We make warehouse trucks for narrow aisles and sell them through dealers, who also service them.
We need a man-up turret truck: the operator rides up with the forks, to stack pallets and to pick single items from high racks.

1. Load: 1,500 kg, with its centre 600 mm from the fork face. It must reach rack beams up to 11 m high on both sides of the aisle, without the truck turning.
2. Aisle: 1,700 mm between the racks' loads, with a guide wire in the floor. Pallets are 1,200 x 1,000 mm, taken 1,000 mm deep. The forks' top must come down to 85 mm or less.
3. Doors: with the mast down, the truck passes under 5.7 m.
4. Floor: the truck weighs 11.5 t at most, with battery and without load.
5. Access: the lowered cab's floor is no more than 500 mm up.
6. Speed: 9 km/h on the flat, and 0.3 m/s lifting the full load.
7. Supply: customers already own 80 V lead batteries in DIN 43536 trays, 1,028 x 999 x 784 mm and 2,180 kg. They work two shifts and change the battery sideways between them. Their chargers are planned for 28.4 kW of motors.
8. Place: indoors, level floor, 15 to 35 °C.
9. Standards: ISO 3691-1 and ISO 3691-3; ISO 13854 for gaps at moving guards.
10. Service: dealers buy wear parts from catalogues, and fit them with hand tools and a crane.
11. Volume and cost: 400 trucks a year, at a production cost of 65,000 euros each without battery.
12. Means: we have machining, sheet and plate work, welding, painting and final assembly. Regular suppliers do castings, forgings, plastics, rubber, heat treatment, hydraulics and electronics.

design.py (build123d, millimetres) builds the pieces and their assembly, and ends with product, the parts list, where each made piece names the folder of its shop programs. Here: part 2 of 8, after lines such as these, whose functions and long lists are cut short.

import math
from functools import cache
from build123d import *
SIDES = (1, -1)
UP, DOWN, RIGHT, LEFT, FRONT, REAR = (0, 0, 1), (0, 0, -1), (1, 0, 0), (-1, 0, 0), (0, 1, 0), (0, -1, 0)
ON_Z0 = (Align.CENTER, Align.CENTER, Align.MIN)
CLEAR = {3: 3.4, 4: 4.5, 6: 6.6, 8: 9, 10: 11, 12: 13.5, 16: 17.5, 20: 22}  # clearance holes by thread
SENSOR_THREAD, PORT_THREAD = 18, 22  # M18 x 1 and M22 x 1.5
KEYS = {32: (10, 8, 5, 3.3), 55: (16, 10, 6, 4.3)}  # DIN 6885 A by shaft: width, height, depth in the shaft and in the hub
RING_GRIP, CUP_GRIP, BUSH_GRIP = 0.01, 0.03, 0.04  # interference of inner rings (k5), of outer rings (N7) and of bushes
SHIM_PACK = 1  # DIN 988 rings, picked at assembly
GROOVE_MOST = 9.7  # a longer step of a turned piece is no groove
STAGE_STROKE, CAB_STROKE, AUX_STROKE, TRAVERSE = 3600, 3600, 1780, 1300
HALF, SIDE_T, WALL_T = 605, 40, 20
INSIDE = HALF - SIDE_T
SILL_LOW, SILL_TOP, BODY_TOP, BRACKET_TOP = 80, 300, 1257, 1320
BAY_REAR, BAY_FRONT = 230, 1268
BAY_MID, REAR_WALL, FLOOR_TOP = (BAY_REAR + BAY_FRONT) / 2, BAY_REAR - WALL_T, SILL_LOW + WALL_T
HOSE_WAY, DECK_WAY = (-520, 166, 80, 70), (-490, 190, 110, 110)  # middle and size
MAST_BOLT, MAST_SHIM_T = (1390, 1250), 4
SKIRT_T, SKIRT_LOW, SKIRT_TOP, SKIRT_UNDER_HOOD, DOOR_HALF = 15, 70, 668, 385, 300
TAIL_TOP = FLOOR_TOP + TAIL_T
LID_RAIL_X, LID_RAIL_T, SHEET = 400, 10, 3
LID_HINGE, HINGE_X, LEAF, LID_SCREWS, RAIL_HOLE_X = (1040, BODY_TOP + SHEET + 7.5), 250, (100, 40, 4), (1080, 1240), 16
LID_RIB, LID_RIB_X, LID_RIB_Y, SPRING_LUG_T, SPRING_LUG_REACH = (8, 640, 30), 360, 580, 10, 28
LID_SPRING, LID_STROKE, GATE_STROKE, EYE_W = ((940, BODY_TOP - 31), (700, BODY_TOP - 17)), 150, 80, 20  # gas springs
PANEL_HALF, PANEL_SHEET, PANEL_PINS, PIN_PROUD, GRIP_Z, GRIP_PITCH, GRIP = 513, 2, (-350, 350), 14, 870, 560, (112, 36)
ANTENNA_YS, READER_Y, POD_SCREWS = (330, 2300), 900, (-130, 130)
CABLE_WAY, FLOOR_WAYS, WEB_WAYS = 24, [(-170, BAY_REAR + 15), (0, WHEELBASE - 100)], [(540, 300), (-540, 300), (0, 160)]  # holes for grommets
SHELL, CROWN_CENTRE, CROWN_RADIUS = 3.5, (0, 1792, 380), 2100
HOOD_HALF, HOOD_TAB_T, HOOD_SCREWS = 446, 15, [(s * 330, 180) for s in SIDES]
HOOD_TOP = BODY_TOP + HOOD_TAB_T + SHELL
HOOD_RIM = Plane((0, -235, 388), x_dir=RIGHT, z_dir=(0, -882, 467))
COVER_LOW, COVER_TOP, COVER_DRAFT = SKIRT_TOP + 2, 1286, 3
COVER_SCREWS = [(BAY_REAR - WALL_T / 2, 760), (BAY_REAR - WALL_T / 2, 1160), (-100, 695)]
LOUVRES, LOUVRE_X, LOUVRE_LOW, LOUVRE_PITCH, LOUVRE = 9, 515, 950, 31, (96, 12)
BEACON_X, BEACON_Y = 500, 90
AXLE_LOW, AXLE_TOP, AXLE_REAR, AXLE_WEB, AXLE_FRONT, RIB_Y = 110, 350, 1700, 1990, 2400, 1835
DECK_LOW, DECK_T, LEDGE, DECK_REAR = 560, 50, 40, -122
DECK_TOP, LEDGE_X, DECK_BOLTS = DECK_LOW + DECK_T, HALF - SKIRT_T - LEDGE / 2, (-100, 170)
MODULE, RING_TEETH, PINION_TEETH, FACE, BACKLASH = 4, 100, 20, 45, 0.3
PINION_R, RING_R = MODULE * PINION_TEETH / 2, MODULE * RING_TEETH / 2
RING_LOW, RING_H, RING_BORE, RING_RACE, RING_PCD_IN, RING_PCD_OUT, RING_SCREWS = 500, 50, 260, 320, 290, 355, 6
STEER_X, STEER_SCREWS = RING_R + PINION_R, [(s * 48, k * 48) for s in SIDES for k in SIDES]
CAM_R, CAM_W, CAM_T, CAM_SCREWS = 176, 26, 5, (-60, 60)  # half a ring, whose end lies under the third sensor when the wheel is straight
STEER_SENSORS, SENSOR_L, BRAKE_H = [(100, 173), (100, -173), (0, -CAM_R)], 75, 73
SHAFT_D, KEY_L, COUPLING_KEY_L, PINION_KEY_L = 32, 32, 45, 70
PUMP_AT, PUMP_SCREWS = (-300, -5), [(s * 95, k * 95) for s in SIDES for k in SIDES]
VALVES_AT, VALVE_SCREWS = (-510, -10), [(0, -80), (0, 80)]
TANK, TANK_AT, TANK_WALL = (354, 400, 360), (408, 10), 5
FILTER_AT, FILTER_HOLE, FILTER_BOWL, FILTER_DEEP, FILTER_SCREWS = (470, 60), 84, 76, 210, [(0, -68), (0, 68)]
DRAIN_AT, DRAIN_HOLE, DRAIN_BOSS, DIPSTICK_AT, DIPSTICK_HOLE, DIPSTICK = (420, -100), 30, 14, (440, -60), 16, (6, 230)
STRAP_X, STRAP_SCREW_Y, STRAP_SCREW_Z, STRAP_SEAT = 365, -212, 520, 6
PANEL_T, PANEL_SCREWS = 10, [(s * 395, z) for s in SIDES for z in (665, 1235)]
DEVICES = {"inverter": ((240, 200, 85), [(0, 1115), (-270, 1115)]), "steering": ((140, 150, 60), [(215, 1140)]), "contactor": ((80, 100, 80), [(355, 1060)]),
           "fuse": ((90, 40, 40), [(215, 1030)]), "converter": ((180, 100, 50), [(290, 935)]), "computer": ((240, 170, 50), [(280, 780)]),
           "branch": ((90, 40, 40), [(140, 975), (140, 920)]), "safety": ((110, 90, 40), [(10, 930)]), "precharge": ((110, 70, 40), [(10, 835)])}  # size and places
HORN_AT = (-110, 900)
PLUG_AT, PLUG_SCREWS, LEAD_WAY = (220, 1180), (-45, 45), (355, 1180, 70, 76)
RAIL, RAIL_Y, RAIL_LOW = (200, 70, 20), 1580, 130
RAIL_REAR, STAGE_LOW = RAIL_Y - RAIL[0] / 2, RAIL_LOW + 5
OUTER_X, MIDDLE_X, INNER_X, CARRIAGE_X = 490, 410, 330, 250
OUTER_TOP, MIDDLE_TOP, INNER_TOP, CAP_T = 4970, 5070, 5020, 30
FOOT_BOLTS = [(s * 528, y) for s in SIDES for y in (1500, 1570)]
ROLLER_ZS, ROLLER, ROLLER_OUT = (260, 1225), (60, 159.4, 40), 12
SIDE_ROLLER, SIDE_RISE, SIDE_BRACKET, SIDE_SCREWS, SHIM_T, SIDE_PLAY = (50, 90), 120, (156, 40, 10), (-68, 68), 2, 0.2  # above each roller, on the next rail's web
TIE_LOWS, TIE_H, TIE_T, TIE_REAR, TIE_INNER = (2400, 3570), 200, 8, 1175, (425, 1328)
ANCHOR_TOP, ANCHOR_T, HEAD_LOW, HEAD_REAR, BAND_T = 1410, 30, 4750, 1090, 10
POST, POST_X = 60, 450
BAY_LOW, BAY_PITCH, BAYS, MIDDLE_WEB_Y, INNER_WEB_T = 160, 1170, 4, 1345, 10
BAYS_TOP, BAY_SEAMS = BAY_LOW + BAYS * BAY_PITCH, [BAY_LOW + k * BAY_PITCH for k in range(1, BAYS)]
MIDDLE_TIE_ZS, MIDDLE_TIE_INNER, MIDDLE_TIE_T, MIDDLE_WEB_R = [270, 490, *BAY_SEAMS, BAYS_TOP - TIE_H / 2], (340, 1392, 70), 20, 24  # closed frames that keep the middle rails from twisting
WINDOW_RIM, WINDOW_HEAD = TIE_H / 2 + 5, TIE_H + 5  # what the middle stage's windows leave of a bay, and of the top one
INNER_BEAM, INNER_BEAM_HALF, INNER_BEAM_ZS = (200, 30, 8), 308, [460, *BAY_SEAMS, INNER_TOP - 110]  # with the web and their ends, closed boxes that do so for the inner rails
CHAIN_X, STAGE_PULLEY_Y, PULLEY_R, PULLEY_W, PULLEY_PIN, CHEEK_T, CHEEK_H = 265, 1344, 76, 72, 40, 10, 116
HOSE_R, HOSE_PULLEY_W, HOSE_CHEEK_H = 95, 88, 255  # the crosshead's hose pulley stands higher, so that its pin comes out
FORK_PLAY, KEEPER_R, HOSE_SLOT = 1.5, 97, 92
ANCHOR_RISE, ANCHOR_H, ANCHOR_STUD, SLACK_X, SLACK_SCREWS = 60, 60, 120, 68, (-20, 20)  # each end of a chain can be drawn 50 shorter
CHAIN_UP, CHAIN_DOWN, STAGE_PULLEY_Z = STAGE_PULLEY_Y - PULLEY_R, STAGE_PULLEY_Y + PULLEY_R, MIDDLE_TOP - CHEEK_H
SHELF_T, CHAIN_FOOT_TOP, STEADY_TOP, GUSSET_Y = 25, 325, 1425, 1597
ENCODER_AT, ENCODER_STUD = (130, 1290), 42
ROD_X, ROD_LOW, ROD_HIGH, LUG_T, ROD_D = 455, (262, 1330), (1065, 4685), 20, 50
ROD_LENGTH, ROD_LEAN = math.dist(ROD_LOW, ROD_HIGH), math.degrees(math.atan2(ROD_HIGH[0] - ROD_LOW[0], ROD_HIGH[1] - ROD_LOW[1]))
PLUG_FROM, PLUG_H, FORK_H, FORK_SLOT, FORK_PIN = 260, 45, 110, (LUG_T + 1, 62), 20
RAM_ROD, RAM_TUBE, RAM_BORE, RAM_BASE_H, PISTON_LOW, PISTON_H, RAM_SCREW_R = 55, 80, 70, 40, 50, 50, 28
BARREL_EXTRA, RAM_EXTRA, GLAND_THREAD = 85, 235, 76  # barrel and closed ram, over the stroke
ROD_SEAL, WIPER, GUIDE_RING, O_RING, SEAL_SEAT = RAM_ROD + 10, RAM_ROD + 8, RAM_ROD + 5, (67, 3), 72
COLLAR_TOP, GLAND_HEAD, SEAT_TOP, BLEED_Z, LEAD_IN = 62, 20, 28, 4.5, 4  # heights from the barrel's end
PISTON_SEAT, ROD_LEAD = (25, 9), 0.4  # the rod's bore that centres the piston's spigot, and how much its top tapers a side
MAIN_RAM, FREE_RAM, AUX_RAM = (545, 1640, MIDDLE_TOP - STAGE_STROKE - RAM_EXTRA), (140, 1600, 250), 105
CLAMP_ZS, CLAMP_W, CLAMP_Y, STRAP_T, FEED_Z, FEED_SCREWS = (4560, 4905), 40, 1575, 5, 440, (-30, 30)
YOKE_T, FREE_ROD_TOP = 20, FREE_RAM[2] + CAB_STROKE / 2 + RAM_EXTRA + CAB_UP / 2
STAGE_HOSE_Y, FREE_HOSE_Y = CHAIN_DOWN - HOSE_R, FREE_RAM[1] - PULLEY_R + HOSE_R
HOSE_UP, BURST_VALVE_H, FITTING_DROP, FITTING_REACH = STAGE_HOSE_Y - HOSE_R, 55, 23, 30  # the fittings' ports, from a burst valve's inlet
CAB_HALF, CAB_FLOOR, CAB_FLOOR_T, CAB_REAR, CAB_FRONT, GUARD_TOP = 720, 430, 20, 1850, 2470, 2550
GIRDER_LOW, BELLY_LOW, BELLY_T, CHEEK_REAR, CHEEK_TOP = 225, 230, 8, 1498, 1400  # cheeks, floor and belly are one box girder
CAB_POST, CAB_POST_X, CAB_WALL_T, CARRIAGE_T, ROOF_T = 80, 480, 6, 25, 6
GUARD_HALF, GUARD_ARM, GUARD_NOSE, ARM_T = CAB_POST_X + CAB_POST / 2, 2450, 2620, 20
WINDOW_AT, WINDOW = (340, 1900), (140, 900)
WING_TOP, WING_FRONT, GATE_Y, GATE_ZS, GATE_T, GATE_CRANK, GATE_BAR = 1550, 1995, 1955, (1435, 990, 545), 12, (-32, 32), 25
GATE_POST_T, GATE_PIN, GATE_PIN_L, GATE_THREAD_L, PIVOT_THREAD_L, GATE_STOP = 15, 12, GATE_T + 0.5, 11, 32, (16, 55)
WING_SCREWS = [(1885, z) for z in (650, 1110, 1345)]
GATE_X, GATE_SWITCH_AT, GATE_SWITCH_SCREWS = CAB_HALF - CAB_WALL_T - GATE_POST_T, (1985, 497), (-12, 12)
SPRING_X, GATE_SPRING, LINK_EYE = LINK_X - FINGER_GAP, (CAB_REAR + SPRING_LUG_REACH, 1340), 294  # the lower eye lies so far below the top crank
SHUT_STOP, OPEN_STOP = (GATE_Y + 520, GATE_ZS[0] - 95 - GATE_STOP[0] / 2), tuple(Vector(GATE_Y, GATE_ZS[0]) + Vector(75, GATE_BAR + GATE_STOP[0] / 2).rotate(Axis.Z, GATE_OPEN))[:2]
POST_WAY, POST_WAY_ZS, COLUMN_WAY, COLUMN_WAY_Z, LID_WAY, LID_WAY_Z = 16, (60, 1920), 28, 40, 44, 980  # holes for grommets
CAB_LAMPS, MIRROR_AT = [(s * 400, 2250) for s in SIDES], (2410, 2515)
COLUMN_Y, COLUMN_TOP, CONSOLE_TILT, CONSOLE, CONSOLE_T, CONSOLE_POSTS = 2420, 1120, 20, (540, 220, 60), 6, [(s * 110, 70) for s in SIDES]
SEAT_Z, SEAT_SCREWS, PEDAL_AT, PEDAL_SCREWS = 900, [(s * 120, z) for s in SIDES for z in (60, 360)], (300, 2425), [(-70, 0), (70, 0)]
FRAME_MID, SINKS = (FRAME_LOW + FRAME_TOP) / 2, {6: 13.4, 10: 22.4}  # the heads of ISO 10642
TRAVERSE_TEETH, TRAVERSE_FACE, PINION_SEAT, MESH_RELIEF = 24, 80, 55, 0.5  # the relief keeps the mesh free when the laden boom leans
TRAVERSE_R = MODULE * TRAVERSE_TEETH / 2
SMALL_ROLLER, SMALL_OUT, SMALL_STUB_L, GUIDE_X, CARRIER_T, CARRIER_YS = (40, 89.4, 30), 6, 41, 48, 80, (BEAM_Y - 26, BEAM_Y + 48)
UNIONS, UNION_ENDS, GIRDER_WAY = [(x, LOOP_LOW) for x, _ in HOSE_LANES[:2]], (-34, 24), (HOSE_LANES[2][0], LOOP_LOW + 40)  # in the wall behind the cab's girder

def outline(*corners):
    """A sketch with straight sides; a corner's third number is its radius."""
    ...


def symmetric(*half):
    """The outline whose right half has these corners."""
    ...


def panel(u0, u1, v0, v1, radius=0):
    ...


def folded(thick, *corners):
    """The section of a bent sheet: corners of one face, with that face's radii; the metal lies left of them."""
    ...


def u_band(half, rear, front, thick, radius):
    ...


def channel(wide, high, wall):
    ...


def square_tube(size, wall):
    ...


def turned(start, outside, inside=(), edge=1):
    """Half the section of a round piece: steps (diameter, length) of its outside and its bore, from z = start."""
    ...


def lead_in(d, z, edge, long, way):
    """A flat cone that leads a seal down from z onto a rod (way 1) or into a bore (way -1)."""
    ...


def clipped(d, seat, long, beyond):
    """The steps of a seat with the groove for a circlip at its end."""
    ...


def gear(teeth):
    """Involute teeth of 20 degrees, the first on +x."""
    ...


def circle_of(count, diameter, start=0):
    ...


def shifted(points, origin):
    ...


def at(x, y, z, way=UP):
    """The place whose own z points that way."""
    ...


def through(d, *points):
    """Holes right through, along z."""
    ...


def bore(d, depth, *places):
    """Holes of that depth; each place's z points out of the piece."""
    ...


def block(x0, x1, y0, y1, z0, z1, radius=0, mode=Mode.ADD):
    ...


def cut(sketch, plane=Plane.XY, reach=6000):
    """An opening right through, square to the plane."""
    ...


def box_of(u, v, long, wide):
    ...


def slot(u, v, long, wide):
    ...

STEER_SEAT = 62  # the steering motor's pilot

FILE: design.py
def make_drive_deck():
    with BuildPart() as deck:
        extrude(symmetric((300, -220, 30), (HOOD_HALF - 20, -105, 20), (HOOD_HALF + 25, -105, 20), (HOOD_HALF + 55, DECK_REAR, 20), (HALF - SKIRT_T - 2, DECK_REAR), (HALF - SKIRT_T - 2, REAR_WALL - 2)), DECK_T)
        through(RING_BORE + 2, (0, 0))
        through(STEER_SEAT, (STEER_X, 0))
        through(160, PUMP_AT)
        through(100, FILTER_AT)
        through(PORT_THREAD, DIPSTICK_AT)
        cut(panel(*box_of(*DECK_WAY), 12))  # hoses and cables lie in this notch
        through(CLEAR[16], *[(s * LEDGE_X, y) for s in SIDES for y in DECK_BOLTS])
        through(CLEAR[12], *circle_of(RING_SCREWS, RING_PCD_IN, 30))
        for d, screws in ((12, shifted(PUMP_SCREWS, PUMP_AT)), (10, shifted(STEER_SCREWS, (STEER_X, 0))), (8, shifted(VALVE_SCREWS, VALVES_AT) + shifted(FILTER_SCREWS, FILTER_AT))):
            bore(d, 3 * d, *[(x, y, DECK_T) for x, y in screws])
        through(8.5, *shifted(STEER_SCREWS, (STEER_X, 0)))  # by these the deck is held while the seat is milled
        through(SENSOR_THREAD, *STEER_SENSORS)
    return deck.part


def make_steering_cam():  # tells left from right as soon as the truck is switched on
    with BuildPart() as cam:
        revolve(Plane.XZ * panel(CAM_R - CAM_W / 2, CAM_R + CAM_W / 2, 0, CAM_T), Axis.Z, 180)
        with Locations(*[(u, v, CAM_T) for u, v in cam_screws()]):
            CounterSinkHole(CLEAR[6] / 2, SINKS[6] / 2, counter_sink_angle=90)
    return cam.part


def cam_screws(turn=90):
    return [tuple(Vector(CAM_R, 0).rotate(Axis.Z, turn + angle))[:2] for angle in CAM_SCREWS]


def hub_keyway(d=SHAFT_D, side=1):
    wide, _, _, deep = KEYS[d]
    return panel(0, side * (d / 2 + deep), -wide / 2, wide / 2)


PINION, TRAVERSE_PINION = (dict(start=0, outside=[(2 * radius + 2 * MODULE, face)], inside=[(seat, face)], edge=0.5)
                           for radius, seat, face in ((PINION_R, SHAFT_D, FACE), (TRAVERSE_R, PINION_SEAT, TRAVERSE_FACE)))


def keyed_pinion(shape, teeth, *sides):
    seat, face = shape["inside"][0]
    with BuildPart() as pinion:
        revolve(turned(**shape), Axis.Z)
        extrude(gear(teeth), face, mode=Mode.INTERSECT)
        for side in sides:
            cut(hub_keyway(seat, side))
    return pinion.part


def make_pinion():  # steers
    return keyed_pinion(PINION, PINION_TEETH, 1)


def make_traverse_pinion():  # the two also carry the load's moment from rack to rack
    return keyed_pinion(TRAVERSE_PINION, TRAVERSE_TEETH, *SIDES)


def tank_body(inset):
    x, y, z = (size / 2 - inset for size in TANK)
    with BuildPart() as body:
        block(-x, x, -y, y, inset, TANK[2] - inset)
        fillet(body.edges(), 30 - inset)
        seat, floor = STRAP_X - TANK_AT[0], TANK[2] - STRAP_SEAT - inset
        cut(Pos(seat, floor) * symmetric((20 + inset / 2, 0), (40 + inset / 2, 20)), Plane.XZ)
    return body.part


def on_tank(x, y, z):
    return at(x - TANK_AT[0], y - TANK_AT[1], z, UP if z else DOWN)


def make_tank():  # 46 litres, of which the rams take 28; with the filter out, it is cleaned through the filter's hole
    with BuildPart() as tank:
        add(tank_body(0))
        add(tank_body(TANK_WALL), mode=Mode.SUBTRACT)
        for d, spot, z in ((FILTER_HOLE, FILTER_AT, TANK[2]), (DIPSTICK_HOLE, DIPSTICK_AT, TANK[2]), (DRAIN_HOLE, DRAIN_AT, 0)):
            bore(d, 2 * TANK_WALL, on_tank(*spot, z))
    return tank.part


def make_tank_strap():
    rear, top = TANK_AT[1] - TANK[1] / 2, TAIL_TOP + TANK[2] - STRAP_SEAT
    with BuildPart() as strap:
        extrude(folded(SHEET, (STRAP_SCREW_Y - 15, TAIL_TOP), (rear, TAIL_TOP, 2 * SHEET), (rear, top, SHEET), (REAR_WALL, top, 2 * SHEET), (REAR_WALL, STRAP_SCREW_Z + 15)), 20, both=True)
        bore(CLEAR[8], SHEET, at(STRAP_SCREW_Y, TAIL_TOP + SHEET, 0, FRONT), at(REAR_WALL - SHEET, STRAP_SCREW_Z, 0, LEFT))
    return strap.part


def device_screws(kind):
    """Two feet, at opposite corners."""
    wide, high, _ = DEVICES[kind][0]
    return [(s * (wide / 2 - 10), s * (high / 2 - 10)) for s in SIDES]


def panel_device_screws():
    return [spot for kind, (_, places) in DEVICES.items() for place in places for spot in shifted(device_screws(kind), place)]


def make_inverter_panel():
    with BuildPart() as plate:
        extrude(panel(-415, 415, 645, 1250, 10), PANEL_T)
        through(CLEAR[8], *PANEL_SCREWS)
        cut(slot(*LEAD_WAY))
        through(6, *panel_device_screws())
        through(8, HORN_AT)
    return plate.part


# ---- Covers ----

def hood_body(inset):
    """What the hood's face encloses, seen from its rim, which lies on z = 0."""
    with BuildPart() as body:
        with Locations(CROWN_CENTRE):
            Sphere(CROWN_RADIUS - inset)
        block(-600, 600, -400, 600, 200, HOOD_TOP - inset, mode=Mode.INTERSECT)
        fillet(body.edges().filter_by(GeomType.CIRCLE).group_by(Axis.Z)[-1], 90 - inset)
        grow = 20 * math.tan(math.radians(2)) - inset
        extrude(HOOD_RIM.offset(-20) * panel(-HOOD_HALF - grow, HOOD_HALF + grow, -grow, 1200, 50 + grow), 450, taper=2, mode=Mode.INTERSECT)
        walls = [f for f in body.faces() if abs(f.normal_at().dot(HOOD_RIM.z_dir)) < 0.1]
        brim = [e for wall in walls for e in wall.edges() if sum(e in f.edges() for f in walls) == 1 and HOOD_RIM.to_local_coords(e @ 0.5).Z > -19]
        fillet(brim, 16 - inset)
    return HOOD_RIM.to_local_coords(body.part)


def make_hood():
    with BuildPart() as hood:
        add(hood_body(0))
        add(hood_body(SHELL), mode=Mode.SUBTRACT)
        split(bisect_by=Plane.XY)
        bore(CLEAR[6], 10, *[HOOD_RIM.location.inverse() * at(x, y, HOOD_TOP + 1) for x, y in HOOD_SCREWS])
    return hood.part


def cover_body(inset):
    """What a corner cover's face encloses; it leaves its tool along x."""
    with BuildPart() as body:
        extrude(Plane.YZ.offset(HOOD_HALF - 20) * panel(-400, BAY_REAR + 60, COVER_LOW - 60, COVER_TOP - inset), HALF - HOOD_HALF + 20 - inset, taper=COVER_DRAFT)
        with Locations(CROWN_CENTRE):
            Sphere(CROWN_RADIUS - 4 - inset, mode=Mode.INTERSECT)
        fillet(body.faces().filter_by(GeomType.SPHERE)[0].edges().sort_by(Axis.Z)[-1], 70 - inset)
        fillet([e for e in body.faces().sort_by(Axis.X)[-1].edges() if e.center().Y < BAY_REAR and e.center().Z > COVER_LOW], 35 - inset)
    return body.part


def louvre_heights():
    return [LOUVRE_LOW + k * LOUVRE_PITCH for k in range(LOUVRES)]


@cache
def corner_cover():
    with BuildPart() as cover:
        add(cover_body(0))
        add(cover_body(SHELL), mode=Mode.SUBTRACT)
        block(HOOD_HALF + 1, HALF + 1, -400, BAY_REAR, COVER_LOW, 2 * COVER_TOP, mode=Mode.INTERSECT)
        with BuildSketch(Plane.XZ):
            with Locations(*[(LOUVRE_X, z) for z in louvre_heights()]):
                SlotOverall(*LOUVRE)
        extrude(amount=400, mode=Mode.SUBTRACT)
        bore(CLEAR[6], 10, *[at(HALF, y, z, RIGHT) for y, z in COVER_SCREWS])
    return cover.part


def on_cover():
    """Where the beacon stands."""
    return Location((BEACON_X, BEACON_Y, COVER_TOP - (BEACON_X - HOOD_HALF + 20) * math.tan(math.radians(COVER_DRAFT))), (0, COVER_DRAFT, 0))


def make_right_cover():
    with BuildPart() as cover:
        add(corner_cover())
        bore(CLEAR[12], 10, on_cover() * Pos(0, 0, 1))
    return cover.part


def make_left_cover():
    with BuildPart() as cover:
        mirror(corner_cover(), Plane.YZ)
    return cover.part


def make_battery_panel():  # lifts off its four pins by the grips
    top = BODY_TOP + PANEL_SHEET
    with BuildPart() as sheet:
        extrude(Plane.XZ * folded(PANEL_SHEET, (HALF - 35, SILL_TOP), (HALF, SILL_TOP, 2 * PANEL_SHEET), (HALF, top, 40), (LID_RAIL_X + 2, top)), PANEL_HALF, both=True)
        for s in SIDES:
            cut(panel(*box_of(0, 0, *GRIP), 3), Plane((HALF, s * GRIP_PITCH / 2, GRIP_Z), x_dir=FRONT, z_dir=RIGHT), 10)
            cut(panel(LID_RAIL_X - 20, ROD_X + 18, s * (PANEL_HALF - 70), s * (PANEL_HALF + 20), 5))  # the tie rod's lug
        bore(11, PANEL_SHEET, *[at(x, y, z) for x, z in ((HALF - SIDE_T / 2, SILL_TOP + PANEL_SHEET), (LID_RAIL_X + RAIL_HOLE_X, top)) for y in PANEL_PINS])
    return sheet.part


def make_battery_lid():  # swings up behind the mast, and frees the plug and the cells
    with BuildPart() as lid:
        extrude(panel(2 - LID_RAIL_X, LID_RAIL_X - 2, -PANEL_HALF, LID_HINGE[0] - 2 - BAY_MID, 4), SHEET)
        for k in range(-2, 3):
            cut(slot(k * 110, -250, 14, 220))  # the cells' gas leaves here
        for s in SIDES:
            cut(slot(s * GRIP_PITCH / 2, 60 - PANEL_HALF, *GRIP))
    return lid.part


def make_lid_rib():
    with BuildPart() as rib:
        Box(*LID_RIB, align=ON_Z0)
        bore(6, LID_RIB[0], at(LID_RIB[0] / 2, LID_SPRING[1][0] - LID_RIB_Y, LID_SPRING[1][1] - BODY_TOP + LID_RIB[2], RIGHT))
    return rib.part


def make_lid_strip():  # the fixed part, under the mast's lowest tie
    front = BAY_FRONT + WALL_T + 4 + SHEET
    with BuildPart() as strip:
        extrude(Plane.YZ * folded(SHEET, (front, -15), (front, SHEET, 2 * SHEET), (LID_HINGE[0] + 2, SHEET)), LID_RAIL_X - 2, both=True)
        through(CLEAR[6], *[(s * (LID_RAIL_X - RAIL_HOLE_X), y) for s in SIDES for y in LID_SCREWS])
    return strip.part


# ---- Mast ----

def make_outer_rail():
    with BuildPart() as rail:
        extrude(channel(*RAIL), OUTER_TOP - RAIL_LOW)
        bore(8, RAIL[2], *[at(s * (MAIN_RAM[1] - RAIL_Y - 8), 0, FEED_Z - RAIL_LOW + z, REAR) for s in SIDES for z in FEED_SCREWS])
        bore(10, 28, *[at(s * RAIL[0] / 2, RAIL[2] / 2, z - RAIL_LOW, (s, 0, 0)) for s in SIDES for z in CLAMP_ZS])
    return rail.part


def stage_rail(low, top):
    with BuildPart() as rail:
        extrude(channel(*RAIL), top - low)
        bore(8, RAIL[2], *[at(u, 0, z + SIDE_RISE - low, REAR) for u in SIDE_SCREWS for z in ROLLER_ZS])
    return rail.part


def make_middle_rail():
    return stage_rail(STAGE_LOW, MIDDLE_TOP)


def make_inner_rail():  # it hangs in the chains, and ends 30 above the mast's foot
    return stage_rail(BAY_LOW, INNER_TOP)


def make_roller_shim(bracket=SIDE_BRACKET, screws=SIDE_SCREWS, d=8):  # its thickness is picked at assembly, to leave a side roller its play
    with BuildPart() as shim:
        extrude(panel(*box_of(0, 0, *bracket[:2]), 4), SHIM_T)
        through(CLEAR[d], *[(u, 0) for u in screws])
    return shim.part


def make_mast_foot():
    with BuildPart() as foot:
        extrude(panel(5 - INSIDE, INSIDE - 5, RAIL_REAR - 15, RAIL_REAR + RAIL[0] + 15, 10), RAIL_LOW - AXLE_LOW)
        through(CLEAR[20], *FOOT_BOLTS)
    return foot.part


def tie_outline(half, rear, radius, inner=TIE_INNER):
    """A plate that wraps round the moving stages from one outer rail to the other."""
    lap = [(half, RAIL_REAR + 26), (OUTER_X, RAIL_REAR + 26), (OUTER_X, RAIL_REAR)] if half > OUTER_X else [(half, RAIL_REAR)]
    return symmetric((half, rear, radius), *lap, (inner[0], RAIL_REAR), (*inner, 20))


def chain_ways():
    for x, y in ((-CHAIN_X, CHAIN_UP), (0, HOSE_UP), (CHAIN_X, CHAIN_UP)):
        cut(slot(x, y, HOSE_SLOT, 40))


def make_tie_plate():
    with BuildPart() as plate:
        extrude(tie_outline(OUTER_X + TIE_T + 6, TIE_REAR, 36), TIE_T)
        chain_ways()
    return plate.part


def make_tie_band():
    with BuildPart() as band:
        extrude(u_band(OUTER_X + TIE_T, TIE_REAR + 6, RAIL_REAR + 20, TIE_T, 30), TIE_H - 2 * TIE_T)
    return band.part


def make_tie_liner():
    with BuildPart() as band:
        extrude(u_band(TIE_INNER[0] + 6 + TIE_T, TIE_INNER[1] - 6 - TIE_T, RAIL_REAR, TIE_T, 30), TIE_H - 2 * TIE_T)
    return band.part


def make_anchor_plate():
    with BuildPart() as plate:
        extrude(tie_outline(OUTER_X + BAND_T + 8, TIE_REAR - POST - 10, 36), ANCHOR_T)
        through(CLEAR[20], *[(s * CHAIN_X, CHAIN_UP) for s in SIDES])
        cut(slot(0, HOSE_UP, HOSE_SLOT, 40))
        through(CLEAR[10], ENCODER_AT)
        through(6, *[(s * (CHAIN_X - SLACK_X), CHAIN_UP + v) for s in SIDES for v in SLACK_SCREWS])
    return plate.part


def make_anchor_band():
    top, low = ANCHOR_TOP - ANCHOR_T, BODY_TOP + 23
    with BuildPart() as band:
        extrude(Plane.XY.offset(1170) * u_band(OUTER_X + BAND_T, TIE_REAR + 6, RAIL_REAR + 20, BAND_T, 32), top - 1170)
        cut(panel(1000, 1305, 1000, low, 12), Plane.YZ)  # over the battery lid
        cut(symmetric((230, 1200), (170, top - 25, 60)), Plane.XZ)
    return band.part


BOSS_L = INSIDE - OUTER_X - BAND_T - MAST_SHIM_T
MAST_BOSS = dict(start=0, outside=[(80, BOSS_L)], inside=[(20, BOSS_L)])
MAST_WASHER = dict(start=0, outside=[(64, 8)], inside=[(21, 8)])


def make_mast_boss():
    with BuildPart() as round_bar:
        revolve(turned(**MAST_BOSS), Axis.Z)
    return round_bar.part


def make_mast_shim():  # dropped in beside the standing mast; its thickness is picked from 1 to 8, to fill what the weldments leave
    with BuildPart() as shim:
        extrude(panel(-40, 40, -40, 66, 6), MAST_SHIM_T)
        cut(slot(0, -30, CLEAR[20], 60 + CLEAR[20]))
    return shim.part


def make_thick_washer():
    with BuildPart() as ring:
        revolve(turned(**MAST_WASHER), Axis.Z)
    return ring.part


def make_mast_post():
    with BuildPart() as post:
        extrude(square_tube(POST, 5), HEAD_LOW - ANCHOR_TOP)
        bore(6, 5, at(0, POST / 2, 60, FRONT))  # vent
    return post.part


def make_head_band():
    low = CLAMP_ZS[0] - 40
    with BuildPart() as band:
        extrude(Plane.XY.offset(low) * u_band(OUTER_X + BAND_T, HEAD_REAR, 1600, BAND_T, 70), OUTER_TOP - TIE_T - low)
        cut(outline((1000, HEAD_LOW), (1330, HEAD_LOW, 120), (1440, low + 40, 60), (1480, low), (1480, 4000), (1000, 4000)), Plane.YZ)
        with Locations(at(0, 1430, 4700, RIGHT)):
            Cylinder(20, 2 * HALF, mode=Mode.SUBTRACT)  # lifting eyes
    return band.part


def make_head_floor():
    with BuildPart() as plate:
        extrude(tie_outline(OUTER_X, HEAD_REAR + BAND_T, 61), BAND_T)
        chain_ways()
    return plate.part


def make_head_flange():
    with BuildPart() as plate:
        extrude(tie_outline(OUTER_X + BAND_T + 6, HEAD_REAR - 6, 76, (TIE_INNER[0], TIE_REAR - 10)), TIE_T)
    return plate.part


def make_mast_lug():
    (y, z), post = ROD_HIGH, TIE_REAR - POST
    with BuildPart() as lug:
        extrude(outline((post, z - 48), (post, HEAD_LOW), (y + 10, HEAD_LOW), (y - 32, z + 20, 20), (y - 32, z - 36, 30)), LUG_T)
        through(FORK_PIN + 0.2, ROD_HIGH)
    return lug.part


def ram_seat_holes(*places):
    """Ways for a ram's burst valve and its two screws."""
    through(34, *places)
    through(CLEAR[10], *[(x, y + s * RAM_SCREW_R) for x, y in places for s in SIDES])


def make_ram_seat():
    with BuildPart() as seat:
        extrude(outline((OUTER_X - MAIN_RAM[0], -50), (45, -50, 15), (45, 50, 15), (OUTER_X - MAIN_RAM[0], 50)), SHELF_T)
        ram_seat_holes((0, 0))
    return seat.part


def make_gusset():  # under the rams' seats
    with BuildPart() as gusset:
        extrude(outline((0, 0), (80, 0), (80, -12), (12, -170), (0, -170)), BAND_T)
    return gusset.part


def make_clamp_block():  # a saddle that holds the barrel from behind and from the rail's side; the strap closes the ring
    r, rail, band, ear = RAM_TUBE / 2, OUTER_X - MAIN_RAM[0], 1601 - MAIN_RAM[1], CLAMP_Y - MAIN_RAM[1]
    with BuildPart() as saddle:
        extrude(outline((rail + BAND_T, ear - 22), (r, ear - 22), (r, -18), (0, 0), (-18, r), (rail, r), (rail, band), (rail + BAND_T, band)), WALL_T)
        through(RAM_TUBE + 0.2, (0, 0))
        bore(10, 28, at(r, ear, WALL_T / 2, RIGHT))
    return saddle.part


def make_ram_strap():
    r, ear, tail = RAM_TUBE / 2, CLAMP_Y - MAIN_RAM[1], OUTER_X - RAIL[2] / 2 - MAIN_RAM[0]
    with BuildPart() as strap:
        extrude(folded(STRAP_T, (r + STRAP_T, ear - 18), (r + STRAP_T, r + STRAP_T, r + STRAP_T), (tail - 18, r + STRAP_T)), CLAMP_W / 2, both=True)
        bore(CLEAR[10], STRAP_T, at(r + STRAP_T, ear, 0, RIGHT), at(tail, r + STRAP_T, 0, FRONT))
    return strap.part


def middle_web(sill=WINDOW_RIM, lintel=WINDOW_RIM):
    head = BAY_PITCH - lintel
    with BuildPart() as web:
        extrude(u_band(MIDDLE_X, MIDDLE_WEB_Y, RAIL_REAR, TIE_T, MIDDLE_WEB_R), BAY_PITCH)
        with BuildSketch(Plane.XZ.offset(-RAIL_REAR)) as window:
            with BuildLine():
                for s in SIDES:
                    ThreePointArc((s * 215, sill), (s * 305, (sill + head) / 2), (s * 215, head))
                for z in (sill, head):
                    Line((-215, z), (215, z))
            make_face()
            fillet(window.vertices(), 110)
        extrude(amount=200, mode=Mode.SUBTRACT)
    return web.part


def make_middle_web():
    return middle_web()


def make_middle_foot_web():
    return middle_web(sill=MIDDLE_TIE_ZS[1] + WINDOW_RIM - BAY_LOW)


def make_middle_top_web():
    return middle_web(lintel=WINDOW_HEAD)


def make_middle_tie_plate():  # two of these and a liner make a closed frame of the web
    half = MIDDLE_X - TIE_T
    with BuildPart() as plate:
        extrude(symmetric((half, MIDDLE_WEB_Y + TIE_T, MIDDLE_WEB_R - TIE_T), (half, RAIL_REAR), (MIDDLE_TIE_INNER[0], RAIL_REAR), MIDDLE_TIE_INNER), MIDDLE_TIE_T)
    return plate.part


def make_middle_liner():
    (x, y, radius), back = MIDDLE_TIE_INNER, 4 + TIE_T
    with BuildPart() as band:
        extrude(u_band(x + back, y - back, RAIL_REAR, TIE_T, radius + back), TIE_H - 2 * MIDDLE_TIE_T)
    return band.part


def make_cap_band():
    with BuildPart() as band:
        extrude(u_band(MIDDLE_X, TIE_REAR + 10, RAIL_REAR, BAND_T, 60), MIDDLE_TOP - BAYS_TOP)
        cut(outline((1000, OUTER_TOP + 10 - BAYS_TOP), (1320, OUTER_TOP + 10 - BAYS_TOP, 30), (1380, 0), (1380, -50), (1000, -50)), Plane.YZ)
    return band.part


def make_mast_cap():
    x, y, _ = MAIN_RAM
    with BuildPart() as cap:
        extrude(symmetric((470, 1140, 80), (470, 1530, 40), (x + 45, y - 50, 30), (x + 45, y + 50, 40), (INNER_X + 8, y + 50, 10), (INNER_X + 8, RAIL_REAR - INNER_WEB_T - INNER_BEAM[1] - 8, 20)), CAP_T)
        through(CLEAR[20], (x, y), (-x, y))
    return cap.part


def make_pulley_cheek():  # the chain's keeper takes the hole that is uppermost
    with BuildPart() as cheek:
        extrude(symmetric((45, 0), (45, CHEEK_H + 25, 44), (16, CHEEK_H + KEEPER_R + 14, 14)), CHEEK_T)
        through(PULLEY_PIN + 0.5, (0, CHEEK_H))
        through(CLEAR[10], *[(0, CHEEK_H + s * KEEPER_R) for s in SIDES])
    return cheek.part


def make_hose_cheek():
    with BuildPart() as cheek:
        extrude(symmetric((45, 0), (45, HOSE_CHEEK_H + 45, 44)), CHEEK_T)
        through(PULLEY_PIN + 0.5, (0, HOSE_CHEEK_H))
    return cheek.part


def pulley_pin(wide):
    """A headed pin for the fork of a pulley so wide; shims under its circlip take up what plate, weld and paint stray."""
    return dict(start=-6, outside=[(50, 6), *clipped(PULLEY_PIN, PULLEY_PIN - 0.02, wide + FORK_PLAY + 2 * CHEEK_T + SHIM_PACK, 6)])


PULLEY_PINS = [pulley_pin(wide) for wide in (PULLEY_W, HOSE_PULLEY_W)]


def make_pulley_pin():
    with BuildPart() as pin:
        revolve(turned(**PULLEY_PINS[0]), Axis.Z)
    return pin.part


def make_hose_pin():
    with BuildPart() as pin:
        revolve(turned(**PULLEY_PINS[1]), Axis.Z)
    return pin.part


ROLLER_STUB = dict(start=0, outside=[(80, ROLLER_OUT), *clipped(ROLLER[0], ROLLER[0] + RING_GRIP, ROLLER[2], 6)])
SMALL_STUB = dict(start=0, outside=[(52, SMALL_OUT), *clipped(SMALL_ROLLER[0], SMALL_ROLLER[0] + RING_GRIP, SMALL_ROLLER[2], SMALL_STUB_L - SMALL_OUT - SMALL_ROLLER[2])])


def make_roller_stub():
    with BuildPart() as stub:
        revolve(turned(**ROLLER_STUB), Axis.Z)
    return stub.part


def make_small_stub():
    with BuildPart() as stub:
        revolve(turned(**SMALL_STUB), Axis.Z)
    return stub.part


def inner_web(sill=120, lintel=120):
    with BuildPart() as web:
        extrude(panel(8 - INNER_X, INNER_X - 8, 0, BAY_PITCH), INNER_WEB_T)
        for s in SIDES:
            cut(panel(s * 55, s * 235, sill, BAY_PITCH - lintel, 80))
    return web.part


def make_inner_web():
    return inner_web()


def make_inner_top_web():
    return inner_web(lintel=WINDOW_HEAD)


def make_inner_foot_web():
    with BuildPart() as web:
        add(inner_web(sill=420))
        cut(slot(0, 40, HOSE_SLOT, 50))  # the hoses turn through here
    return web.part


def make_inner_head():
    with BuildPart() as tie:
        extrude(panel(8 - INNER_X, INNER_X - 8, 0, INNER_TOP - BAYS_TOP), INNER_WEB_T)
    return tie.part


def make_inner_beam():
    with BuildPart() as beam:
        extrude(channel(*INNER_BEAM), INNER_BEAM_HALF, both=True)
    return beam.part


def make_inner_beam_end():
    wide, deep, wall = INNER_BEAM
    with BuildPart() as plate:
        extrude(panel(4 - wide / 2, wide / 2 - 4, 4, deep), wall)
    return plate.part


def make_chain_foot():
    rear = MIDDLE_TIE_INNER[1] + 5
    with BuildPart() as plate:
        extrude(symmetric((50, STAGE_HOSE_Y + HOSE_R + 20, 10), (50, rear), (CHAIN_X + 40, rear, 38), (CHAIN_X + 40, RAIL_REAR - INNER_WEB_T)), SHELF_T)
        through(CLEAR[20], *[(s * CHAIN_X, CHAIN_DOWN) for s in SIDES])
    return plate.part


def make_free_ram_seat():
    x, y, _ = FREE_RAM
    with BuildPart() as seat:
        extrude(symmetric((x + 55, RAIL_REAR), (x + 55, y + 48, 10)), SHELF_T)
        ram_seat_holes((x, y), (-x, y))
        cut(slot(0, y - PULLEY_R - 4, HOSE_SLOT, 46))
    return seat.part


def make_free_ram_steady():
    x, y, _ = FREE_RAM
    with BuildPart() as shelf:
        extrude(symmetric((x + 55, RAIL_REAR), (x + 55, y + 49, 40)), SHELF_T)
        through(RAM_TUBE + 1, (x, y), (-x, y))
        through(CLEAR[20], *[(s * x, y - PULLEY_R) for s in SIDES])
        cut(slot(0, y - PULLEY_R, HOSE_SLOT, 36))
        through(CLEAR[10], (0, y))  # for the cab's height encoder
        through(6, *[(s * (x - SLACK_X), y - PULLEY_R + v) for s in SIDES for v in SLACK_SCREWS])
    return shelf.part


def make_ram_rib():  # takes the chains' pull from the steady down to the rams' seat
    with BuildPart() as rib:
        extrude(panel(RAIL_REAR, FREE_RAM[1] + 30, FREE_RAM[2], STEADY_TOP - SHELF_T), BAND_T)
    return rib.part


def make_crosshead():
    with BuildPart() as bar:
        extrude(symmetric((FREE_RAM[0] + 56, -46, 5), (FREE_RAM[0] + 56, 46, 5), (85, 46, 10), (63, FREE_HOSE_Y - FREE_RAM[1] + 46, 10)), YOKE_T)
        through(CLEAR[20], *[(s * FREE_RAM[0], 0) for s in SIDES])
    return bar.part


# ---- Tie rods ----

ROD_PLUG = dict(start=0, outside=[(64, PLUG_H - 20), (ROD_D, 20), (ROD_D - 10.4, 15)], inside=[(24, PLUG_H + 15)])
ROD_FORK = dict(start=-FORK_H - 15, outside=[(ROD_D - 10.4, 15), (60, FORK_H + 30)], edge=3)
ADJUSTER = dict(start=-28, outside=[(ROD_D, 110), (20, 6), (24, PLUG_FROM - 33)], edge=1.5)


def make_rod_tube():
    with BuildPart() as tube:
        revolve(turned(0, [(ROD_D, ROD_LENGTH - PLUG_FROM - PLUG_H - FORK_H)], [(ROD_D - 10, ROD_LENGTH - PLUG_FROM - PLUG_H - FORK_H)], 0), Axis.Z)
    return tube.part


def make_rod_plug():
    with BuildPart() as plug:
        revolve(turned(**ROD_PLUG), Axis.Z)
    return plug.part


def fork_end(shape):
    """A turned fork whose pin lies along x at the origin."""
    wide, deep = FORK_SLOT
    with BuildPart() as fork:
        revolve(turned(**shape), Axis.Z)
        cut(panel(-wide / 2, wide / 2, -deep, deep, 9), Plane.XZ)
        with Locations(at(0, 0, 0, RIGHT)):
            Cylinder(FORK_PIN / 2 + 0.1, 100, mode=Mode.SUBTRACT)
    return fork.part


def make_rod_fork():
    return fork_end(ROD_FORK)


def make_rod_adjuster():
    return fork_end(ADJUSTER)


# ---- Rams ----

RAM_BASE = dict(start=0, outside=[(RAM_TUBE, RAM_BASE_H), (RAM_BORE - 0.4, PISTON_LOW - RAM_BASE_H)], inside=[(PORT_THREAD, 22), (12, PISTON_LOW - 24), (62, 2)])  # oil gets under a seated piston
RAM_COLLAR = dict(start=-30, outside=[(95, 30 + COLLAR_TOP)], inside=[(RAM_TUBE + 0.15, 30), (SEAL_SEAT, SEAT_TOP), (GLAND_THREAD, COLLAR_TOP - SEAT_TOP)])
GLAND_TOP, GLAND_BORE, GUIDE_RING_Z, O_RING_Z = COLLAR_TOP + GLAND_HEAD, RAM_ROD + 0.5, -17, 13
RAM_GLAND = dict(start=-25, outside=[(RAM_BORE - 1, 34), (SEAL_SEAT - 0.1, 4), (O_RING[0] + 0.2, 5.5), (SEAL_SEAT - 0.1, 15.5), (GLAND_THREAD, 22), (GLAND_THREAD - 3.5, 6), (95, GLAND_HEAD)],
                 inside=[(GLAND_BORE, 8), (GUIDE_RING, GROOVE_MOST), (GLAND_BORE, COLLAR_TOP - GUIDE_RING_Z - GROOVE_MOST), (ROD_SEAL, 8), (GLAND_BORE, 5), (WIPER, 7)], edge=0.8)
RAM_PISTON = dict(start=0, outside=[(RAM_BORE - 0.4, PISTON_H), (PISTON_SEAT[0] - 0.05, 5)], inside=[(26, 18), (CLEAR[16], PISTON_H - 13)], edge=0.6)


def make_ram_base():
    with BuildPart() as base:
        revolve(turned(**RAM_BASE), Axis.Z)
        bore(10, 22, *[at(0, s * RAM_SCREW_R, 0, DOWN) for s in SIDES])
    return base.part

def make_ram_collar():
    with BuildPart() as collar:
        revolve(turned(**RAM_COLLAR), Axis.Z)
        lead_in(SEAL_SEAT, SEAT_TOP, 1, LEAD_IN, -1)
        bore(6, 20, at(50, 0, BLEED_Z, RIGHT))  # the air leaves here, just under the O-ring
    return collar.part


def make_ram_gland():
    with BuildPart() as gland:
        revolve(turned(**RAM_GLAND), Axis.Z)
        bore(8, 10, *[at(s * 40, 0, GLAND_TOP) for s in SIDES])  # for a pin spanner
    return gland.part


def make_ram_piston():
    with BuildPart() as piston:
        revolve(turned(**RAM_PISTON), Axis.Z)
        through(5, *circle_of(6, (RAM_ROD + RAM_BORE) / 2 - 1))  # oil passes the piston, which only guides and stops
    return piston.part


def barrel(stroke):
    with BuildPart() as tube:
        Cylinder(RAM_TUBE / 2, stroke + BARREL_EXTRA, align=ON_Z0)
        through(RAM_BORE, (0, 0))
    return tube.part


def ram_rod(stroke):
    top, (seat, deep) = stroke + RAM_EXTRA - PISTON_LOW - PISTON_H, PISTON_SEAT
    with BuildPart() as rod:
        Cylinder(RAM_ROD / 2, top, align=ON_Z0)
        lead_in(RAM_ROD, top, ROD_LEAD, LEAD_IN, 1)  # ground, as the rod is longer than the lathe; a fitting cone in the top thread leads the seals onto it
        revolve(Plane.XZ * outline((0, 0), (seat / 2, 0), (seat / 2, deep), (0, deep + 0.3 * seat)), Axis.Z, mode=Mode.SUBTRACT)
        bore(16, 38, at(0, 0, 0, DOWN))
        bore(20, 50, at(0, 0, top))
    return rod.part


def make_mast_barrel():
    return barrel(STAGE_STROKE)


def make_cab_barrel():
    return barrel(CAB_STROKE / 2)


def make_aux_barrel():
    return barrel(AUX_STROKE / 2)


def make_mast_ram_rod():
    return ram_rod(STAGE_STROKE)


def make_cab_ram_rod():
    return ram_rod(CAB_STROKE / 2)


def make_aux_ram_rod():
    return ram_rod(AUX_STROKE / 2)


# ---- Cab ----

def make_cab_floor():
    with BuildPart() as floor:
        extrude(panel(-CAB_HALF, CAB_HALF, CAB_REAR, CAB_FRONT, 6), CAB_FLOOR_T)
        through(6, *shifted(PEDAL_SCREWS, PEDAL_AT))
        through(36, (0, COLUMN_Y))
    return floor.part


def make_cab_cheek():  # carries the cab's rollers, and runs on under the floor to the traverse frame
    under = CAB_FLOOR - CAB_FLOOR_T
    with BuildPart() as plate:
        extrude(outline((CHEEK_REAR, 190, 30), (1700, 190, 100), (CAB_REAR, GIRDER_LOW, 100), (CAB_FRONT, GIRDER_LOW), (CAB_FRONT, under), (CAB_REAR, under), (CAB_REAR, CHEEK_TOP), (CHEEK_REAR, CHEEK_TOP, 20)), CARRIAGE_T)
        through(8, *[(RAIL_Y + u, z + SIDE_RISE) for u in SIDE_SCREWS for z in ROLLER_ZS])
    return plate.part


def make_cab_belly():  # closes the girder from below; the hoses are laid through its two openings
    with BuildPart() as plate:
        extrude(panel(CARRIAGE_T - CARRIAGE_X, CARRIAGE_X - CARRIAGE_T, CAB_REAR, CAB_FRONT), BELLY_T)
        for y in (CAB_REAR + 160, CAB_FRONT - 160):
            cut(slot(0, y, 180, 120))
    return plate.part


def make_cab_diaphragm():  # closes the girder behind
    with BuildPart() as plate:
        extrude(panel(CARRIAGE_T - CARRIAGE_X, CARRIAGE_X - CARRIAGE_T, BELLY_LOW + BELLY_T, CAB_FLOOR - CAB_FLOOR_T), BAND_T)
        through(PORT_THREAD + 0.5, *UNIONS)
        through(CABLE_WAY, GIRDER_WAY)
    return plate.part


def make_cab_tie():  # joins the cheeks at the upper side rollers; the crosshead and its pulleys pass in its hollow
    half, chains, hoses = CARRIAGE_X - CARRIAGE_T, FREE_RAM[1] + PULLEY_R + 20, FREE_HOSE_Y + HOSE_R + 22
    with BuildPart() as tie:
        extrude(symmetric((55, hoses, 15), (70, chains, 15), (half - 22, chains, 30), (half - 22, RAIL_Y - 40, 20), (half - 10, RAIL_Y - 60), (half, RAIL_Y - 60), (half, CAB_REAR)), SHELF_T)
    return tie.part


def make_cab_anchor_bar():
    x, y, _ = FREE_RAM
    with BuildPart() as bar:
        extrude(panel(CARRIAGE_T - CARRIAGE_X, CARRIAGE_X - CARRIAGE_T, y + 52, CAB_REAR), SHELF_T)
        through(CLEAR[20], *[(s * x, y + PULLEY_R) for s in SIDES])
        cut(slot(0, FREE_HOSE_Y + HOSE_R + 10, HOSE_SLOT + 10, 60))
    return bar.part


def make_cab_knee():
    rear = CAB_REAR + CAB_WALL_T
    with BuildPart() as knee:
        extrude(outline((rear, CAB_FLOOR), (2060, CAB_FLOOR), (2060, CAB_FLOOR + 25), (rear + 25, 820), (rear, 820)), CARRIAGE_T)
    return knee.part


def make_cab_back():
    half = CAB_POST_X - CAB_POST / 2
    with BuildPart() as wall:
        extrude(panel(-half, half, CAB_FLOOR, GUARD_TOP - ROOF_T - CAB_POST), CAB_WALL_T)
        for s in SIDES:
            cut(Pos(s * WINDOW_AT[0], WINDOW_AT[1]) * panel(-WINDOW[0] / 2, WINDOW[0] / 2, -WINDOW[1] / 2, WINDOW[1] / 2, 30))
        through(CLEAR[8], *shifted(SEAT_SCREWS, (0, SEAT_Z)))
    return wall.part


def make_cab_window():
    with BuildPart() as pane:
        extrude(panel(-WINDOW[0] / 2 - 18, WINDOW[0] / 2 + 18, -WINDOW[1] / 2 - 18, WINDOW[1] / 2 + 18, 40), 4)
    return pane.part


def make_cab_post():
    with BuildPart() as post:
        extrude(square_tube(CAB_POST, 4), GUARD_TOP - ROOF_T - CAB_FLOOR)
        bore(POST_WAY, 4, *[at(0, CAB_POST / 2, z, FRONT) for z in POST_WAY_ZS])  # the lamps' cable
    return post.part


def make_guard_beam():
    with BuildPart() as beam:
        extrude(square_tube(CAB_POST, 4), CAB_POST_X - CAB_POST / 2, both=True)
        bore(6, 4, at(CAB_POST / 2, 0, 0, RIGHT))  # vent
    return beam.part


def make_guard_arm():
    top = GUARD_TOP - ROOF_T
    with BuildPart() as arm:
        extrude(outline((CAB_REAR + CAB_POST, top), (CAB_REAR + CAB_POST, top - 150), (GUARD_ARM, top - 60), (GUARD_ARM, top)), ARM_T)
        through(10, MIRROR_AT)
    return arm.part


BOW_RADIUS = (GUARD_HALF**2 + (GUARD_NOSE - GUARD_ARM) ** 2) / (2 * (GUARD_NOSE - GUARD_ARM))


def make_guard_bow():
    sweep = math.degrees(math.asin(GUARD_HALF / BOW_RADIUS)) - 0.05
    with BuildPart() as bow:
        revolve((Plane.YZ * panel(BOW_RADIUS, BOW_RADIUS + BAND_T, -60, 0)).rotate(Axis.Z, -sweep), Axis.Z, 2 * sweep)
    return bow.part


def make_guard_roof():
    with BuildPart() as roof:
        with BuildSketch():
            add(panel(-GUARD_HALF - 6, GUARD_HALF + 6, CAB_REAR, GUARD_NOSE + 100, 10))
            with Locations((0, GUARD_NOSE - BOW_RADIUS)):
                Circle(BOW_RADIUS + BAND_T + 3, mode=Mode.INTERSECT)
            add(panel(-GUARD_HALF - 6, GUARD_HALF + 6, CAB_REAR, GUARD_ARM - 100, 10))
        extrude(amount=ROOF_T)
        for k in range(5):
            cut(slot(0, 2020 + k * 115, 600, 80))  # the operator looks up through these
        through(CLEAR[6], *[(x, y + v) for x, y in CAB_LAMPS for v in POD_SCREWS])
    return roof.part


def make_right_wing():
    with BuildPart() as wing:
        extrude(Plane.XY.offset(CAB_FLOOR) * folded(CAB_WALL_T, (GUARD_HALF - 30, CAB_REAR - CAB_WALL_T), (CAB_HALF, CAB_REAR - CAB_WALL_T, 18), (CAB_HALF, WING_FRONT)), WING_TOP - CAB_FLOOR)
        bore(CLEAR[10], CAB_WALL_T, *[at(CAB_HALF, GATE_Y, z, RIGHT) for z in GATE_ZS])  # the gate's pivots
        bore(6, CAB_WALL_T, *[at(CAB_HALF, *spot, RIGHT) for spot in WING_SCREWS])
        bore(24, CAB_WALL_T, at(CAB_HALF - 70, CAB_REAR - CAB_WALL_T, CAB_FLOOR + 60, REAR))
    return wing.part


def make_left_wing():
    with BuildPart() as wing:
        mirror(make_right_wing(), Plane.YZ)
    return wing.part


def make_gate_post():
    with BuildPart() as post:
        extrude(panel(GATE_Y - 60, WING_FRONT, CAB_FLOOR, WING_TOP), GATE_POST_T)
        through(10, *[(GATE_Y, z) for z in GATE_ZS])
        through(GATE_STOP[0] - 0.02, OPEN_STOP)
        through(4, *shifted([(0, z) for z in GATE_SWITCH_SCREWS], GATE_SWITCH_AT))
    return post.part


def gate_root():
    """A bar's hub, with the crank that the link takes."""
    with BuildSketch() as root:
        Circle(GATE_BAR)
        with Locations(Location((GATE_CRANK[0] / 2, GATE_CRANK[1] / 2), 135)):
            SlotCenterToCenter(math.hypot(*GATE_CRANK), 30)
    return root.sketch


def make_gate_rail():
    with BuildPart() as rail:
        extrude(gate_root(), GATE_T)
        extrude(outline((0, GATE_BAR), (0, -GATE_BAR), (100, -GATE_BAR), (160, -3), (350, -3, 10), (350, -95, 50), (570, -95, 44), (570, GATE_BAR, 44)), GATE_T)
        cut(panel(378, 542, -60, -3, 24))
        through(GATE_PIN + 0.2, (0, 0))
        through(10, GATE_CRANK)
    return rail.part


def make_gate_bar():
    with BuildPart() as bar:
        extrude(gate_root(), GATE_T)
        extrude(outline((0, GATE_BAR), (0, -GATE_BAR), (385, -GATE_BAR, 12), (385, GATE_BAR, 12)), GATE_T)
        through(GATE_PIN + 0.2, (0, 0))
        through(10, GATE_CRANK)
    return bar.part


def make_gate_link():
    with BuildPart() as link:
        extrude(slot(0, GATE_ZS[1] - GATE_ZS[0], 30, GATE_ZS[0] - GATE_ZS[2] + 30), GATE_T)
        through(GATE_PIN + 0.2, *[(0, z - GATE_ZS[0]) for z in GATE_ZS])
        through(6, (0, -LINK_EYE))
    return link.part
